Firms that pack bags, pouches and cartons by robot need bellows vacuum suction cups that settle on uneven, sloping packs, seal, lift and let go about once a second. They buy from dealers by nominal size, screw the cup on themselves and expect to change worn rubber at the machine by hand, without glue. We want a family of five sizes, 5,000 of each a year.

Sizes 15, 30 and 46 go into the flat-faced ports of a blower manifold, 15 mm deep. Packs leak, so these need a wide air way. Sizes 20 and 40 are clamped by nuts in a plate up to 6 mm thick and take a 6 × 4 mm plastic tube. Packs come from the freezer or hot from the sealer, at -20 to 120 °C; the air is at 5 to 50 °C.

Works cost should stay under 4 euros for the smallest unit and 12 for the largest. We have metalworking, moulding and assembly shops, and the usual suppliers of castings, finishes, seals, fittings, springs and fasteners.

| Nominal size | 15 | 20 | 30 | 40 | 46 |
|---|---|---|---|---|---|
| Payload, level face, -60 kPa, safety factor 4, kg | 0.2 | 0.4 | 1.0 | 1.9 | 2.5 |
| Give towards the pack, at least, mm | 6 | 7 | 12 | 20 | 20 |
| Diameter, at most, mm | 18 | 22 | 34 | 50 | 56 |
| Overall height, at most, mm | 45 | 55 | 60 | 85 | 80 |
| Air way, at least, mm | 4 | 4 | 9 | 4 | 19 |
| Thread | M10 × 1 | M12 × 1 | M16 × 1.5 | M14 × 1 | M30 × 1.5 |
| Plate hole, mm | – | 12.5 | – | 14.5 | – |

| All sizes | Limit |
|---|---|
| Slope of pack followed | at least 15° |
| Mass of any unit | at most 95 g |
| Pull on tube | 50 N |
| Tightening of plate nuts | up to 7 N·m |

**Design reasoning**

**From payload to lip diameter**

The payload fixes the lip. For 2.5 kg with a factor of four, the cup must pull 2.5 × 9.81 × 4 = 98 N. At 60 kPa that takes 1,635 mm², a circle of 45.6 mm. I make the inner edge of the sealing land 46 mm. The same sum gives 12.9, 18.3, 28.9 and 39.8 mm for the other sizes, and I choose 14, 19, 29 and 40 mm. A narrow flat land round that edge lies on the pack.

**How many folds the give needs**

A fold can close until its neighbours touch. On size 46 the folds are 9.4 mm apart, and a crest with its bends is 2 × (1.45 + 0.4) + 1 = 4.7 mm high, so each fold gives 4.7 mm. Twenty millimetres then takes 4.3 folds. Four whole folds and a flared lip as the half stage give about 21 mm.

Two and a half folds of the same section would give under 12 mm. Spreading them over the same height would make the flanks steeper than 45°, so they would be pressed on end more than bent. A shallow cup on a sprung plunger would also give 20 mm, but it adds a sliding seal, a spring and moving mass. I keep four and a half stages throughout. The same sum gives 6.3, 7.2, 13 and 21 mm for sizes 15, 20, 30 and 40. The bends may flatten further under vacuum, so I keep room for travels of 7, 9, 14, 23 and 23 mm.

**Thin folds against collapse**

The wall has to bend easily, yet not go oval under vacuum. Every 0.1 mm of wall takes 0.2 mm from each fold, or 0.9 mm from the whole give. On size 46 there is only about 1 mm to spare, so the wall stays at 1.45 mm. The others get 0.65, 0.8, 0.9 and 1.45 mm for the same reason.

The material is silicone, because the packs range from -20 to 120 °C; nitrile would stiffen at one end and age at the other. Sizes 15, 20 and 30 are of 60 Shore A, which resists ovalling. The two large ones are of 50 Shore A, so that they yield to a light pack and their necks can be worked on by hand. They pay for it in stability, as the check shows.

**A neck that holds without glue**

Bonding the rubber to the metal would scrap an adapter with every worn cup. A clamp ring would add a part and a tool. Instead, the cup has a thick neck that snaps over a rounded bead on the adapter's spigot. The groove above the bead is 5 to 8% larger than the neck's bore and 0.3 mm shorter than the neck, so the rubber seals round the groove and on both its faces.

A pull tries to roll the neck off. On sizes 30, 40 and 46 the bead therefore reaches out nearly under the root of the top fold. On size 46 it is 34.4 mm across and the root 37 mm, which leaves a lever of 1.3 mm. The neck stretches by 27 to 34% to pass the beads. Each spigot's tip is smaller than the free bore, so it finds its own way in, and a cone spreads the rubber from there.

**Wide bores for the blower ports**

The manifold units are short adapters with straight bores of 5, 11 and 22 mm. Size 46 decides the material: its adapter holds 23 cm³ of metal, which is 62 g in aluminium and about 196 g in brass. Of the two, aluminium alone stays under 95 g with the rubber on, and I use 6061-T6.

A bought bonded washer seals each port. A plain gasket would creep under a hard-tightened shoulder, whereas the washer's steel ring stops the squeeze at 0.2 mm a face. Its rubber lip drops into the relief under the thread, so it can't get lost when the unit is unscrewed. The bodies have two flats for a spanner.

**Stems for a plate and a tube**

Sizes 20 and 40 have a threaded stem with two thin nuts, one on each side of the plate. On the M12 stem the usable thread is 15.85 mm; less two 4 mm nuts, 7.85 mm remains for the plate. The M14 stem leaves 9.85 mm.

A screwed-in tube fitting would stand on top of a stem that already ends 44.5 mm above the lip on size 20, with a limit of 55 mm. I therefore put a bought push-in cartridge inside the stem, where only 3 mm stands out. Its seat is 8.8 mm across. Below it lies a 5.5 × 1.5 O-ring in an 8.4 mm bore, and the tube squeezes its cord to 1.2 mm, or by 20%.

This makes the M12 stem thin: about 1 mm is left under the thread's root, an area of 30 mm². A nut at 7 N·m pulls with 7 / (0.2 × 0.012) = 2,900 N, or about 97 MPa. About half the torque also twists the stem, which brings the combined stress to about 107 MPa. The alloy yields at about 240 MPa, so it holds. A moulded plastic stem would creep.

**Making 5,000 of each**

The cups are pressed in a split mould round a ribbed core. An injection tool for liquid silicone at, say, 30,000 euros would add 6 euros to each cup in the first year, more than the smallest unit may cost. Pressing asks for rounded bends and, on all sizes but 15, a neck that tapers towards the lip, so that the core can leave that way. Size 15 is the hardest to strip: its 6.7 mm waists must pass a core of 13.7 mm, about double.

The adapters are turned from bar in two set-ups, their flats are milled, and they are clear anodised. The cartridge's seat stays free of anodising, to keep its press fit. Castings would still need their threads and fits cut afterwards.

**Fitting together and changing the rubber**

On a manifold unit the washer goes over the thread first. On a stem, the greased O-ring goes to the floor of its bore, then the cartridge is pressed in to its rim, and both nuts run down over it. The collar is 10 mm across, so it passes through the M12 nuts. The cup goes on last, worked over the bead from one side, and comes off the same way at the machine. Pressing the collar frees the tube.

**Check against the brief**

- Payload: missed by sizes 40 and 46 if they pick at free length; otherwise to be tested. The lips pull 9.2, 17, 40, 75 and 100 N, at least four times the load. The folds are the weak point. I estimate that sizes 40 and 46, held at free length, go oval at a pull of 14 to 15 N, less than their payloads of 19 and 25 N, and are then crushed. Size 30 has almost no margin. These three should carry their payload if pressed onto the pack by about 7, 12 and 16 mm before the vacuum comes on. The instructions must say so, but a robot that stops short would still drop the pack. Before release, all three therefore need stiff rings inside the crests of their folds, tested to show that the cup stays round at free length and -60 kPa and keeps its give. Their material, their section and their way in past the narrower waists have still to be worked out. A closed crest leaves them 1 mm of height on size 30 and 1.8 mm on the other two, and the waists between them stay bare. The model below doesn't have these rings yet, and they add cost. On size 20 the neck is the weak point: I estimate that it holds about 20 N on its bead, against the lip's 17 N.
- Give: to be tested; 6.3, 7.2, 13, 21 and 21 mm by the sum above. At the full travel allowed for, every spigot stays at least 6.5 mm off the pack.
- Slope: to be tested. One side closed and the other at free length gives about 20° on size 20 and more on the others.
- Diameter: met, at 16, 20, 30, 44 and 50 mm against 18, 22, 34, 50 and 56 mm.
- Height: met, at 40.5, 47.9, 51, 74.9 and 72 mm, with the collars fully out; the limits are 45, 55, 60, 85 and 80 mm.
- Air way: met, at 5, 4, 11, 4 and 22 mm where 4, 4, 9, 4 and 19 mm are asked. The two 4 mm bores have nothing to spare, so their drawings must allow no undersize after anodising.
- One pick a second: to be tested, since it also depends on the user's pump. How long the folds last at that pace isn't shown and needs a cycling test.
- Mass: met without the rings; the heaviest unit is 62 g of aluminium, 17 g of rubber and 3 g of washer, or 82 g, which leaves 13 g at most for its rings.
- Threads, holes and plates: met; plates up to 7.85 mm fit, against 6 mm, and the manifold adapters' threaded ends are at most 13 mm long, for ports 15 mm deep.
- Nut torque: met, at about 107 MPa in the thinner stem, which yields at about 240 MPa.
- Tube pull: to be tested. I ask the cartridge's supplier for 100 N.
- Temperature: to be tested. The silicone stands it; the nitrile and acetal parts sit away from the pack, but air drawn off a hot one passes them. If they get above about 100 °C, the seals must be of fluororubber and the cartridge of metal.
- Changing rubber by hand: to be tested. A neck that comes off by hand can also be pulled off by a snagged pack when there is no vacuum. This stays open: that pull has to be worked out, and the bead made larger if the neck can't hold it.
- Cost: not costed. Pressed cups, glue-free necks, bar turning and bought seals and cartridges serve it, but every unit, with any rings it needs, has to be priced before release against the limits of 4 euros for the smallest and 12 for the largest.

Long, soft bellows also take side loads poorly. This is unsettled: the sway has still to be worked out, and the instructions must then say how hard the robot may accelerate sideways.

design.py (build123d, millimetres) builds the pieces and their assembly, and ends with product, the parts list, where each made piece names the folder of its shop programs. Its other words: bodies: what moves as one, the first standing still; joins: how the copies of a body hold; joints: a tree, each at 0 in the pose drawn; stops: copies that meet at the end of a range; order: each copy with the way it comes from, and how far; show: about six seconds of the product at work; part_of: the larger machine; yearly: how many are made in a year; spec: the ratings, loads, sizes and flows of such a product; tools: tool points with their payload.

FILE: design.py
"""Five 4.5-stage bellows vacuum cups: three on short-thread adapters, two on bulkhead stems with a push-in fitting."""

from collections import namedtuple
from math import acos, atan2, cos, hypot, pi, radians, sin, tan

from build123d import *


# Silicone cups. lip: inner edge of the sealing land; waist: inside; band: flat on a crest; seat: the flat top.
Cup = namedtuple("Cup", "top_crest crest lip land waist height pitch band seat wall bend")
CUPS = {
    15: Cup(15, 14.7, 14, 0.3, 6.7, 22.5, 3.4, 0.2, 15, 0.65, 0.25),  # wall and inner bend radius
    20: Cup(20, 19.7, 19, 0.3, 13, 21, 3.9, 0.2, 14, 0.8, 0.25),  # wall and inner bend radius
    30: Cup(30, 29.2, 29, 0.25, 19.5, 27.5, 5.7, 0.4, 21, 0.9, 0.3),  # wall and inner bend radius
    40: Cup(44, 43, 40, 1.4, 29, 43, 9.4, 1, 31, 1.45, 0.4),  # wall and inner bend radius
    46: Cup(50, 48.6, 46, 1.2, 35, 43, 9.4, 1, 37, 1.45, 0.4),  # wall and inner bend radius
}
STAGES = 4  # whole folds; the lip is the half stage
STRAIGHT_NECK = (15,)  # a cylindrical neck stands above the folds; on the others the top fold runs up to the seat
LIP_EDGE = 0.5
NECK_LEAD = 0.4
NECK_TAPER, NECK_ROOT_R = 0.7, 0.5

# The cup's neck has a stepped bore; the spigot's groove and bead are larger than it by the stretch (4 to 8%).
# roof: rubber over the hollow round the neck; tip: diameter at the spigot's end; spigot: its length.
Neck = namedtuple("Neck", "bore length bead_bore bead_length roof stretch tip spigot")
NECKS = {
    15: Neck(6.7, 2, 8.5, 2.7, None, 0.5, 6.5, 4.5),
    20: Neck(8, 2, 10, 1.5, 1.8, 0.6, 7.5, 5),
    30: Neck(14, 2.5, 17.5, 1.3, 1.4, 0.8, 13.5, 7),
    40: Neck(21, 3.5, 27, 1.3, 1.8, 1.2, 20.5, 10),
    46: Neck(27, 3.5, 33, 1.3, 1.8, 1.4, 26.5, 10),
}
NECK_SQUEEZE = 0.3  # the groove is this much shorter than the neck (9 to 15%), which seals on both faces
BEAD_LAND = 1
BEAD_R = 0.4

# Adapters. length: shoulder to end; relief: plain neck under the thread; edge: chamfer on the body.
# Threads are ISO 261 metric fine, cut on the lathe and drawn plain at their major diameter
Adapter = namedtuple("Adapter", "thread pitch length relief_d relief body flats height edge bore")
ADAPTERS = {
    15: Adapter(10, 1, 10, 8.5, 2, 16, 14, 8, 0.3, 5),
    20: Adapter(12, 1, 20.5, 10.5, 4, 15, 14, 3, 0.3, 4),
    30: Adapter(16, 1.5, 13, 13.8, 2.5, 24, 21, 10.5, 0.4, 11),
    40: Adapter(14, 1, 25.5, 12.5, 5, 34, 30, 3, 0.5, 4),
    46: Adapter(30, 1.5, 12.5, 27.8, 2.5, 42, 38, 16.5, 0.5, 22),
}
SHORT_THREAD, BULKHEAD = (15, 30, 46), (20, 40)
THREAD_LEAD = 0.65  # chamfer at a thread's start, in pitches
EDGE_BREAK, ROOT_R = 0.2, 0.4
INLETS = {40: (18.5, 7)}  # diameter and depth of the drilled hollow in a wide spigot

# Bonded seal washers: a steel ring round a nitrile bead, whose inner lip centres it in the thread's relief.
Washer = namedtuple("Washer", "outside steel_bore steel")
WASHERS = {15: Washer(16, 13, 1.2), 30: Washer(22.5, 19.5, 1.2), 46: Washer(38, 35, 1.6)}  # the steel's bore and thickness
WASHER_PROUD, WASHER_FLANK = 0.2, 0.5  # the port squeezes the bead by 20 to 25%, down to the steel
WASHER_LIP, WASHER_GRIP = 0.3, 0.15  # the lip only keeps the washer on and seals nothing

# Thin bulkhead lock nuts, bought; they lock against the plate or each other.
Nut = namedtuple("Nut", "flats thickness")
NUTS = {20: Nut(17, 4), 40: Nut(19, 5)}
NUT_CHAMFER_ANGLE = 30
NUT_SINK = 0.4
NUT_TORQUE = 7  # N m at most; the M12 stem yields round its cartridge at about 16

# Push-in fitting for 6 mm tube to ISO 14743: a bought cartridge over an O-ring. Depths count from the stem's end.
TUBE_D = 6
TUBE_PULL = 50  # newtons: three times the tube's drag and the blow-off pressure together
SOCKET_D, SOCKET_DEPTH, SOCKET_LEAD = 6.2, 15, 0.8
CARTRIDGE_BORE, CARTRIDGE_DEPTH = 8.8, 6  # H7 and free of anodising; it leaves 0.95 under the root of the M12 thread
SEAL_D, SEAL_CORD = 5.5, 1.5  # O-ring S6, greased: inside and cord
SEAL_BORE, SEAL_ROOM = 8.4, 2.2  # the tube squeezes the O-ring radially by 20%, and it fills two thirds of this room
BORE_LEAD, LEAD_ANGLE = 0.4, 20
DRILL_POINT = 118

# The press-in cartridge is one unit of guide sleeve and release collar; its stainless grip ring and retaining claws are undrawn
GUIDE_PRESS = 0.08  # interference of the resin sleeve
GUIDE_DEPTH, GUIDE_NOSE = 6.7, 1  # its tapered nose pilots it and shuts the O-ring in
GUIDE_RIM_D, GUIDE_RIM = 9.5, 0.6
GUIDE_BORE, GUIDE_SHOULDER = 7.3, 2.4
GUIDE_ROOM_D, GUIDE_LAND = 7.9, 0.3  # a cone leads the tube from this room into a land of the socket's size
COLLAR_D, COLLAR_HEAD, COLLAR_EDGE_R = 10, 1.6, 0.4
COLLAR_LEAD = 0.3
COLLAR_STROKE = 0.8
COLLAR_LIFT = 0.4  # play up to the barb
COLLAR_SLEEVE_D = 7  # sleeve and barb keep their running play once the press has closed the guide's bores
BARB_D, BARB_LAND = 7.6, 0.4

SEAL_DEPTH = GUIDE_DEPTH + SEAL_ROOM
COLLAR_RISE = GUIDE_RIM + COLLAR_STROKE
BARB_DEPTH = COLLAR_RISE + GUIDE_SHOULDER + COLLAR_LIFT
LEAD_SLOPE = tan(radians(LEAD_ANGLE))

# Where each unit stands, and how it moves.
PLACES = {15: (-33, -62), 20: (39.5, -63), 30: (-60.5, -32.5), 40: (75.5, -35.5), 46: (0, 0)}
STROKES = {15: 7, 20: 9, 30: 14, 40: 23, 46: 23}
TILT = 25
SHOW_TILT = 15
PIVOT_STAGE = 1.5  # the folds bend about the second waist
VACUUM_KPA, LIFT_SAFETY = 60, 4  # the payload is the pull on the lip's area over this factor


def fold_turns(size, outside):
    """Centre and radius of each turn of one face of the wall, from the lip up; a waist's radius is negative."""
    c = CUPS[size]
    wide = c.bend + c.wall
    waist_r, crest_r = (-c.bend, wide) if outside else (-wide, c.bend)
    turns = []
    for stage, d in enumerate([c.crest] * (STAGES - 1) + [c.top_crest], start=1):
        z = LIP_EDGE + stage * c.pitch
        turns.append((c.waist / 2 + wide, z - c.pitch / 2, waist_r))
        turns += [(d / 2 - wide, z + side * c.band / 2, crest_r) for side in (-1, 1)]
    if size in STRAIGHT_NECK:
        turns.append((c.waist / 2 + wide, z + c.pitch / 2, waist_r))
        if outside:
            turns.append((c.seat / 2 - wide, z + c.pitch, crest_r))
    return turns


def fold_line(start, turns, end):
    """One face of the bellows wall: straight flanks that run tangent into the turns."""
    circles = [(*start, 0), *turns, (*end, 0)]
    flanks = []
    for (x0, z0, r0), (x1, z1, r1) in zip(circles, circles[1:]):
        normal = atan2(z1 - z0, x1 - x0) - acos((r0 - r1) / hypot(x1 - x0, z1 - z0))
        flanks.append([(x + r * cos(normal), z + r * sin(normal)) for x, z, r in ((x0, z0, r0), (x1, z1, r1))])
    with BuildLine(mode=Mode.PRIVATE) as line:
        for flank in flanks:
            Line(*flank)
        for below, (_, _, r), above in zip(flanks, turns, flanks[1:]):
            RadiusArc(below[1], above[0], -r)
    return line.edges()


def cup_outside(size):
    """Outside of a cup as a line, from the lip's rim up to the seat."""
    c = CUPS[size]
    rim = c.lip / 2 + c.land
    folds = fold_line((rim, LIP_EDGE), fold_turns(size, outside=True), (c.seat / 2, c.height))
    with BuildLine(mode=Mode.PRIVATE) as line:
        Line((rim, 0), (rim, LIP_EDGE))
        add(folds)
    return line.edges()


def cup_inside(size):
    """Inside of a cup as a line, from the lip through the folds and the neck's stepped bore."""
    c, n = CUPS[size], NECKS[size]
    step, foot = c.height - n.length, c.height - n.length - n.bead_length
    roof = [] if size in STRAIGHT_NECK else [(c.seat / 2, c.height - n.roof), (c.seat / 2 - NECK_TAPER, foot)]
    neck = [*roof, (n.bead_bore / 2, foot), (n.bead_bore / 2, step), (n.bore / 2, step),
            (n.bore / 2, c.height - NECK_LEAD), (n.bore / 2 + NECK_LEAD, c.height)]
    folds = fold_line((c.lip / 2, 0), fold_turns(size, outside=False), neck[0])
    with BuildLine(mode=Mode.PRIVATE) as line:
        add(folds)
        Polyline(*neck)
        for corner in roof:
            fillet(line.vertices().sort_by_distance(corner)[0], NECK_ROOT_R)
    return line.edges()


def cup(size):
    """Bellows cup; the lip stands on z = 0."""
    c, n = CUPS[size], NECKS[size]
    walls = cup_outside(size) + cup_inside(size)
    with BuildPart() as part:
        with BuildSketch(Plane.XZ):
            with BuildLine():
                add(walls)
                Line((c.lip / 2, 0), (c.lip / 2 + c.land, 0))
                Line((n.bore / 2 + NECK_LEAD, c.height), (c.seat / 2, c.height))
            make_face()
        revolve(axis=Axis.Z)
    return part.part


def drill_point(diameter):
    return diameter / 2 / tan(radians(DRILL_POINT / 2))


def fitting_bore():
    """Radius and depth of each corner of a stem's bore: cartridge seat, O-ring seat and the mouth of the tube's socket."""
    seat, seal, socket = CARTRIDGE_BORE / 2, SEAL_BORE / 2, SOCKET_D / 2
    return [(seat + BORE_LEAD * LEAD_SLOPE, 0), (seat, BORE_LEAD), (seat, CARTRIDGE_DEPTH),
            (seal, CARTRIDGE_DEPTH + (seat - seal) / LEAD_SLOPE), (seal, SEAL_DEPTH),
            (socket + SOCKET_LEAD * LEAD_SLOPE, SEAL_DEPTH), (socket, SEAL_DEPTH + SOCKET_LEAD)]


def air_way(size):
    """Half section of an adapter's bore, from the port down to the spigot's tip."""
    a, tip = ADAPTERS[size], -NECKS[size].spigot
    end, r = a.height + a.length, a.bore / 2
    if size in BULKHEAD:
        port = [*fitting_bore(), (SOCKET_D / 2, SOCKET_DEPTH), (r, SOCKET_DEPTH + drill_point(SOCKET_D - a.bore))]
    else:
        port = [(r + EDGE_BREAK, 0), (r, EDGE_BREAK)]
    mouth, hollow = INLETS.get(size, (a.bore, 0))
    inlet = [(mouth / 2 + EDGE_BREAK, 0), (mouth / 2, EDGE_BREAK)]
    if hollow:
        inlet += [(mouth / 2, hollow), (r, hollow + drill_point(mouth - a.bore))]
    return [(x, end - depth) for x, depth in port] + [(x, tip + depth) for x, depth in reversed(inlet)]


def adapter(size):
    """Hollow adapter; z = 0 is the face that lies on the cup."""
    a, n = ADAPTERS[size], NECKS[size]
    end, lead = a.height + a.length, THREAD_LEAD * a.pitch
    groove, bead = (n.bore + n.stretch) / 2, (n.bead_bore + n.stretch) / 2
    run_out = a.height + a.relief
    with BuildPart() as part:
        with BuildSketch():  # body or flange
            Circle(a.body / 2)
        extrude(amount=a.height)
        chamfer(part.edges().sort_by(Axis.Z)[-1], a.edge)
        chamfer(part.edges().sort_by(Axis.Z)[0], EDGE_BREAK)
        with BuildSketch():  # two spanner flats
            Rectangle(2 * a.body, a.flats)
        extrude(amount=a.height, mode=Mode.INTERSECT)
        with BuildSketch(Plane.XZ):  # thread and its relief
            Polygon((0, a.height), (a.relief_d / 2, a.height), (a.relief_d / 2, run_out - (a.thread - a.relief_d) / 2),
                    (a.thread / 2, run_out), (a.thread / 2, end - lead), (a.thread / 2 - lead, end), (0, end), align=None)
        revolve(axis=Axis.Z)
        fillet(part.edges().sort_by_distance((0, a.relief_d / 2, a.height))[0], ROOT_R)
        with BuildSketch(Plane.XZ) as spigot:  # groove, rounded bead and lead-in cone
            Polygon((0, -n.spigot), (n.tip / 2, -n.spigot), (bead, -n.length - BEAD_LAND), (bead, NECK_SQUEEZE - n.length),
                    (groove, NECK_SQUEEZE - n.length), (groove, 0), (0, 0), align=None)
            fillet(spigot.vertices().group_by(Axis.X)[-1], BEAD_R)
        revolve(axis=Axis.Z)
        with BuildSketch(Plane.XZ):
            Polygon((0, end), (0, -n.spigot), *reversed(air_way(size)), align=None)
        revolve(axis=Axis.Z, mode=Mode.SUBTRACT)
    return part.part


def make_washer_ring(size):
    """Steel ring of a bonded seal; z = 0 is the adapter's shoulder."""
    w = WASHERS[size]
    with BuildPart() as part:
        with BuildSketch(Plane.XY.offset(WASHER_PROUD)):
            Circle(w.outside / 2)
            Circle(w.steel_bore / 2, mode=Mode.SUBTRACT)
        extrude(amount=w.steel)
        fillet(part.edges().filter_by(GeomType.CIRCLE).group_by(SortBy.RADIUS)[-1], EDGE_BREAK)
    return part.part


def make_washer_seal(size):
    """Nitrile bead of a bonded seal, before it is squeezed against the port."""
    w, a = WASHERS[size], ADAPTERS[size]
    top, rim = w.steel + 2 * WASHER_PROUD, w.steel_bore / 2
    lip = (top - WASHER_LIP) / 2
    lower = [(a.relief_d / 2 - WASHER_GRIP, lip), (a.thread / 2, lip), (a.thread / 2 + WASHER_FLANK, 0),
             (rim - WASHER_FLANK, 0), (rim, 2 * WASHER_PROUD)]
    with BuildPart() as part:
        with BuildSketch(Plane.XZ):
            Polygon(*lower, *[(r, top - z) for r, z in reversed(lower)], align=None)
        revolve(axis=Axis.Z)
    return part.part


def nut(size):
    """Thin hexagon nut, chamfered and countersunk on both faces; it stands on z = 0."""
    n, d = NUTS[size], ADAPTERS[size].thread
    face, corner = n.flats / 2 - EDGE_BREAK, n.flats / 2 / cos(pi / 6) + EDGE_BREAK
    drop = (corner - face) * tan(radians(NUT_CHAMFER_ANGLE))
    lower = [(d / 2, NUT_SINK), (d / 2 + NUT_SINK, 0), (face, 0), (corner, drop)]
    with BuildPart() as part:
        with BuildSketch():
            RegularPolygon(n.flats / 2, 6, major_radius=False)
        extrude(amount=n.thickness)
        with BuildSketch(Plane.XZ):
            Polygon(*lower, *[(r, n.thickness - z) for r, z in reversed(lower)], align=None)
        revolve(axis=Axis.Z, mode=Mode.INTERSECT)
    return part.part


def make_cup_15():
    return cup(15)


def make_cup_20():
    return cup(20)


def make_cup_30():
    return cup(30)


def make_cup_40():
    return cup(40)


def make_cup_46():
    return cup(46)


def make_adapter_15():
    return adapter(15)


def make_adapter_20():
    return adapter(20)


def make_adapter_30():
    return adapter(30)


def make_adapter_40():
    return adapter(40)


def make_adapter_46():
    return adapter(46)


def make_nut_m12():
    return nut(20)


def make_nut_m14():
    return nut(40)


def make_guide_sleeve():
    """Fixed part of the cartridge, pressed into the stem up to its rim at z = 0."""
    seat, room, land = (CARTRIDGE_BORE + GUIDE_PRESS) / 2, GUIDE_ROOM_D / 2, SOCKET_D / 2
    throat = GUIDE_LAND - GUIDE_DEPTH
    with BuildPart() as part:
        with BuildSketch(Plane.XZ):
            Polygon((land, -GUIDE_DEPTH), (seat - GUIDE_NOSE * LEAD_SLOPE, -GUIDE_DEPTH), (seat, GUIDE_NOSE - GUIDE_DEPTH), (seat, 0),
                    (GUIDE_RIM_D / 2, 0), (GUIDE_RIM_D / 2, GUIDE_RIM), (GUIDE_BORE / 2, GUIDE_RIM), (GUIDE_BORE / 2, -GUIDE_SHOULDER),
                    (room, -GUIDE_SHOULDER), (room, throat + (room - land) / LEAD_SLOPE), (land, throat), align=None)
        revolve(axis=Axis.Z)
        fillet(part.faces().sort_by(Axis.Z)[-1].outer_wire().edges(), EDGE_BREAK)
    return part.part


def make_release_collar():
    """Moving part of the cartridge, sprung out by the grip ring; z = 0 is the underside of its head."""
    bore, sleeve, barb, nose = SOCKET_D / 2, COLLAR_SLEEVE_D / 2, BARB_D / 2, -BARB_DEPTH - BARB_LAND
    with BuildPart() as part:
        with BuildSketch(Plane.XZ) as section:
            Polygon((bore, nose), (barb, nose), (barb, -BARB_DEPTH), (sleeve, -BARB_DEPTH), (sleeve, 0),
                    (COLLAR_D / 2, 0), (COLLAR_D / 2, COLLAR_HEAD), (bore, COLLAR_HEAD), align=None)
            fillet(section.vertices().group_by(Axis.X)[-1], COLLAR_EDGE_R)
        revolve(axis=Axis.Z)
        chamfer(part.faces().sort_by(Axis.Z)[-1].inner_wires()[0].edges(), COLLAR_LEAD)
    return part.part


def make_tube_seal():
    """Nitrile O-ring, its middle plane at z = 0."""
    with BuildPart() as part:
        Torus((SEAL_D + SEAL_CORD) / 2, SEAL_CORD / 2)
    return part.part


def on_floor(size, rise=0):
    return (*PLACES[size], rise)


def on_cup(size, rise=0):
    return on_floor(size, CUPS[size].height + rise)


def on_shoulder(size, rise=0):
    return on_cup(size, ADAPTERS[size].height + rise)


def on_end(size, rise=0):
    return on_shoulder(size, ADAPTERS[size].length + rise)


def nut_places(size):
    return [Location(on_shoulder(size, ADAPTERS[size].relief + k * NUTS[size].thickness)) for k in range(2)]


if __name__ == "__main__":
    nut_m12, nut_m14 = make_nut_m12(), make_nut_m14()
    tube_seal, guide_sleeve, release_collar = make_tube_seal(), make_guide_sleeve(), make_release_collar()
    assembly = Compound(children=[
        Location(on_floor(15)) * make_cup_15(),  # Cup 15-1
        Location(on_floor(20)) * make_cup_20(),  # Cup 20-1
        Location(on_floor(30)) * make_cup_30(),  # Cup 30-1
        Location(on_floor(40)) * make_cup_40(),  # Cup 40-1
        Location(on_floor(46)) * make_cup_46(),  # Cup 46-1
        Location(on_cup(15)) * make_adapter_15(),  # Adapter 15-1
        Location(on_cup(20)) * make_adapter_20(),  # Adapter 20-1
        Location(on_cup(30)) * make_adapter_30(),  # Adapter 30-1
        Location(on_cup(40)) * make_adapter_40(),  # Adapter 40-1
        Location(on_cup(46)) * make_adapter_46(),  # Adapter 46-1
        Location(on_shoulder(15)) * make_washer_ring(15),  # Washer ring M10-1
        Location(on_shoulder(15)) * make_washer_seal(15),  # Washer seal M10-1
        Location(on_shoulder(30)) * make_washer_ring(30),  # Washer ring M16-1
        Location(on_shoulder(30)) * make_washer_seal(30),  # Washer seal M16-1
        Location(on_shoulder(46)) * make_washer_ring(46),  # Washer ring M30-1
        Location(on_shoulder(46)) * make_washer_seal(46),  # Washer seal M30-1
        *[place * nut_m12 for place in nut_places(20)],  # Nut M12
        *[place * nut_m14 for place in nut_places(40)],  # Nut M14
        *[Location(on_end(size, SEAL_CORD / 2 - SEAL_DEPTH)) * tube_seal for size in BULKHEAD],  # Tube seal
        *[Location(on_end(size)) * guide_sleeve for size in BULKHEAD],  # Guide sleeve
        *[Location(on_end(size, COLLAR_RISE)) * release_collar for size in BULKHEAD],  # Release collar
    ])

UP, DOWN = [0, 0, 1], [0, 0, -1]
CARTRIDGE = (f"miniature push-in cartridge for {TUBE_D} mm tube, ISO 14743, with retaining claws for a seat of {CARTRIDGE_BORE}, "
             "-1 to 10 bar, holds 100 N, sprung release 10 to 25 N")
pieces = {
    "Tube seal": {"bought": f"ORING {SEAL_D}x{SEAL_CORD}", "material": "rubber NBR", "finish": "black rubber"},
    "Guide sleeve": {"bought": CARTRIDGE, "material": "acetal (POM)", "finish": "#c4c1b8 plastic"},
    "Release collar": {"bought": CARTRIDGE, "material": "acetal (POM)", "finish": "#c4c1b8 plastic"},
}
bodies = {"cups": [f"Cup {size}-1" for size in CUPS]}
joins, joints, stops, order, tools, flows, loads = [], [], [], [], [], [], []

for size, a in ADAPTERS.items():
    c, body, rubber, metal = CUPS[size], f"adapter {size}", f"Cup {size}-1", f"Adapter {size}-1"
    pieces[f"Cup {size}"] = {"folder": f"cup_{size}", "material": "silicone", "finish": "#e6e6df rubber"}  # milky and translucent
    pieces[f"Adapter {size}"] = {
        "folder": f"adapter_{size}", "material": "aluminium 6061-T6", "finish": "anodised aluminium",
        "threads": [{"male": True, "d": a.thread, "pitch": a.pitch, "from": [0, 0, a.height + a.relief], "to": [0, 0, a.height + a.length]}]}
    bodies[body] = [metal]
    joins.append([rubber, metal, "snap"])  # rubber is drawn at its free size, into the metal that stretches it
    # Vacuum shortens the folds until they lie on each other, the work's slope bends them, and the rubber springs back.
    joints.append({"name": f"bellows {size}", "type": "turn-slide", "on": "cups", "moves": body, "flexes": rubber, "holds_by": "load",
                   "at": on_floor(size, LIP_EDGE + PIVOT_STAGE * c.pitch), "axis": DOWN, "about": [0, 1, 0],
                   "range": {"slide": [0, STROKES[size]], "turn": [-TILT, TILT]}})
    lift = VACUUM_KPA / 1000 * pi / 4 * c.lip ** 2 / LIFT_SAFETY
    tools.append({"on": rubber, "at": on_floor(size), "payload_kg": round(lift / 9.81, 1)})
    flows.append({"of": "air", "bar": -VACUUM_KPA / 100, "in": on_floor(size, c.pitch / 2), "out": on_end(size, -1), "bore": a.bore})
    steps = [{"put": [metal]}]
    if size in SHORT_THREAD:
        ring, seal = f"Washer ring M{a.thread}", f"Washer seal M{a.thread}"
        name = f"bonded seal washer M{a.thread}, steel and NBR, {WASHERS[size].outside} outside"
        pieces[ring] = {"bought": name, "material": "mild steel S235", "finish": "blackened steel"}
        pieces[seal] = {"bought": name, "material": "rubber NBR", "finish": "black rubber"}
        bodies[body] += [f"{ring}-1", f"{seal}-1"]
        joins.append([f"{seal}-1", f"{ring}-1", "glue"])
        joins.append([f"{seal}-1", metal, "snap"])  # its lip stretches over the thread and drops into the relief
        steps.append({"put": [f"{ring}-1", f"{seal}-1"], "from": UP, "travel": 20})
    else:
        k = BULKHEAD.index(size) + 1
        seal, guide, collar = (f"{name}-{k}" for name in ("Tube seal", "Guide sleeve", "Release collar"))
        lower, upper = f"Nut M{a.thread}-1", f"Nut M{a.thread}-2"
        pieces[f"Nut M{a.thread}"] = {
            "bought": f"thin hexagon bulkhead nut M{a.thread}x{a.pitch}, {NUTS[size].flats} across flats, {NUTS[size].thickness} thick",
            "material": "cold-heading steel C10C", "finish": "zinc steel",
            "threads": [{"male": False, "d": a.thread, "pitch": a.pitch, "from": [0, 0, 0], "to": [0, 0, NUTS[size].thickness]}]}
        bodies[body] += [seal, guide]
        bodies.update({f"collar {size}": [collar], f"lower nut {size}": [lower], f"upper nut {size}": [upper]})
        joins.append([guide, metal, "press"])
        run = 360 * (a.length - a.relief + a.pitch) / a.pitch
        on_thread = {"type": "screw", "on": body, "at": on_end(size), "axis": UP, "pitch": a.pitch, "comes_out": True, "holds_by": [lower, upper]}
        joints += [
            {"name": f"release {size}", "type": "slide", "on": body, "moves": f"collar {size}", "at": on_end(size), "axis": DOWN,
             "range": [-COLLAR_LIFT, COLLAR_STROKE]},
            {"name": f"upper nut {size}", "moves": f"upper nut {size}", "range": [0, run], **on_thread},  # it can also follow the lower nut down
            {"name": f"lower nut {size}", "moves": f"lower nut {size}", "range": [-360 * a.relief / a.pitch, run],
             "after": {f"upper nut {size}": run}, **on_thread}]
        stops += [{"joint": f"release {size}", "at": at, "between": [collar, guide]} for at in (-COLLAR_LIFT, COLLAR_STROKE)]
        loads += [{"on": guide, "newtons": TUBE_PULL, "way": UP}, {"joint": f"upper nut {size}", "newton_metres": NUT_TORQUE}]
        steps += [{"put": copies, "from": UP, "travel": 30} for copies in ([seal], [guide, collar], [lower], [upper])]
    steps.append({"put": [rubber], "from": DOWN, "travel": 15})
    order += [{"group": f"unit {size}", "steps": steps}, {"put": [f"@unit {size}"], "from": UP, "travel": 80}]


def bellows(stroke, tilt):
    """All five cups at a share of their stroke and at a tilt."""
    return {f"bellows {size}.{way}": value for size in CUPS for way, value in (("slide", stroke * STROKES[size]), ("turn", tilt))}


def fittings(upper, lower, release):
    """Both bulkhead units with their nuts backed off by so many turns and their collars pressed."""
    return {f"{name} {size}": value for size in BULKHEAD for name, value in (("upper nut", 360 * upper), ("lower nut", 360 * lower), ("release", release))}


# The cups are passive: they have no drive, supply rail, cable or board. The host's blower or ejector gives the vacuum.
product = {
    "name": "4.5-stage bellows vacuum suction cups with adapters, five sizes",
    "yearly": 5000,  # of each size
    "part_of": "vacuum gripper of a packaging robot",
    "pieces": pieces,
    "bodies": bodies,
    "joins": joins,
    "joints": joints,
    "stops": stops,
    "order": order,
    "tools": tools,
    "show": [
        {"move": fittings(4, 1, COLLAR_STROKE), "seconds": 1},  # open the nuts for a plate, free the tube
        {"move": fittings(0, 0, 0), "seconds": 0.8},
        {"move": bellows(0.15, SHOW_TILT), "seconds": 0.7},  # follow a sloping package
        {"move": bellows(0.15, -SHOW_TILT), "seconds": 1},
        {"move": bellows(0.15, 0), "seconds": 0.5},
        {"move": bellows(1, 0), "seconds": 1.2},  # vacuum on
        {"move": bellows(0, 0), "seconds": 1},  # vent
    ],
    "spec": {
        "grams": 173.5,
        "mates": [[f"Adapter {size}-1", f"M{a.thread}x{a.pitch}"] for size, a in ADAPTERS.items()],
        "flows": flows,
        "loads": loads,
    },
}
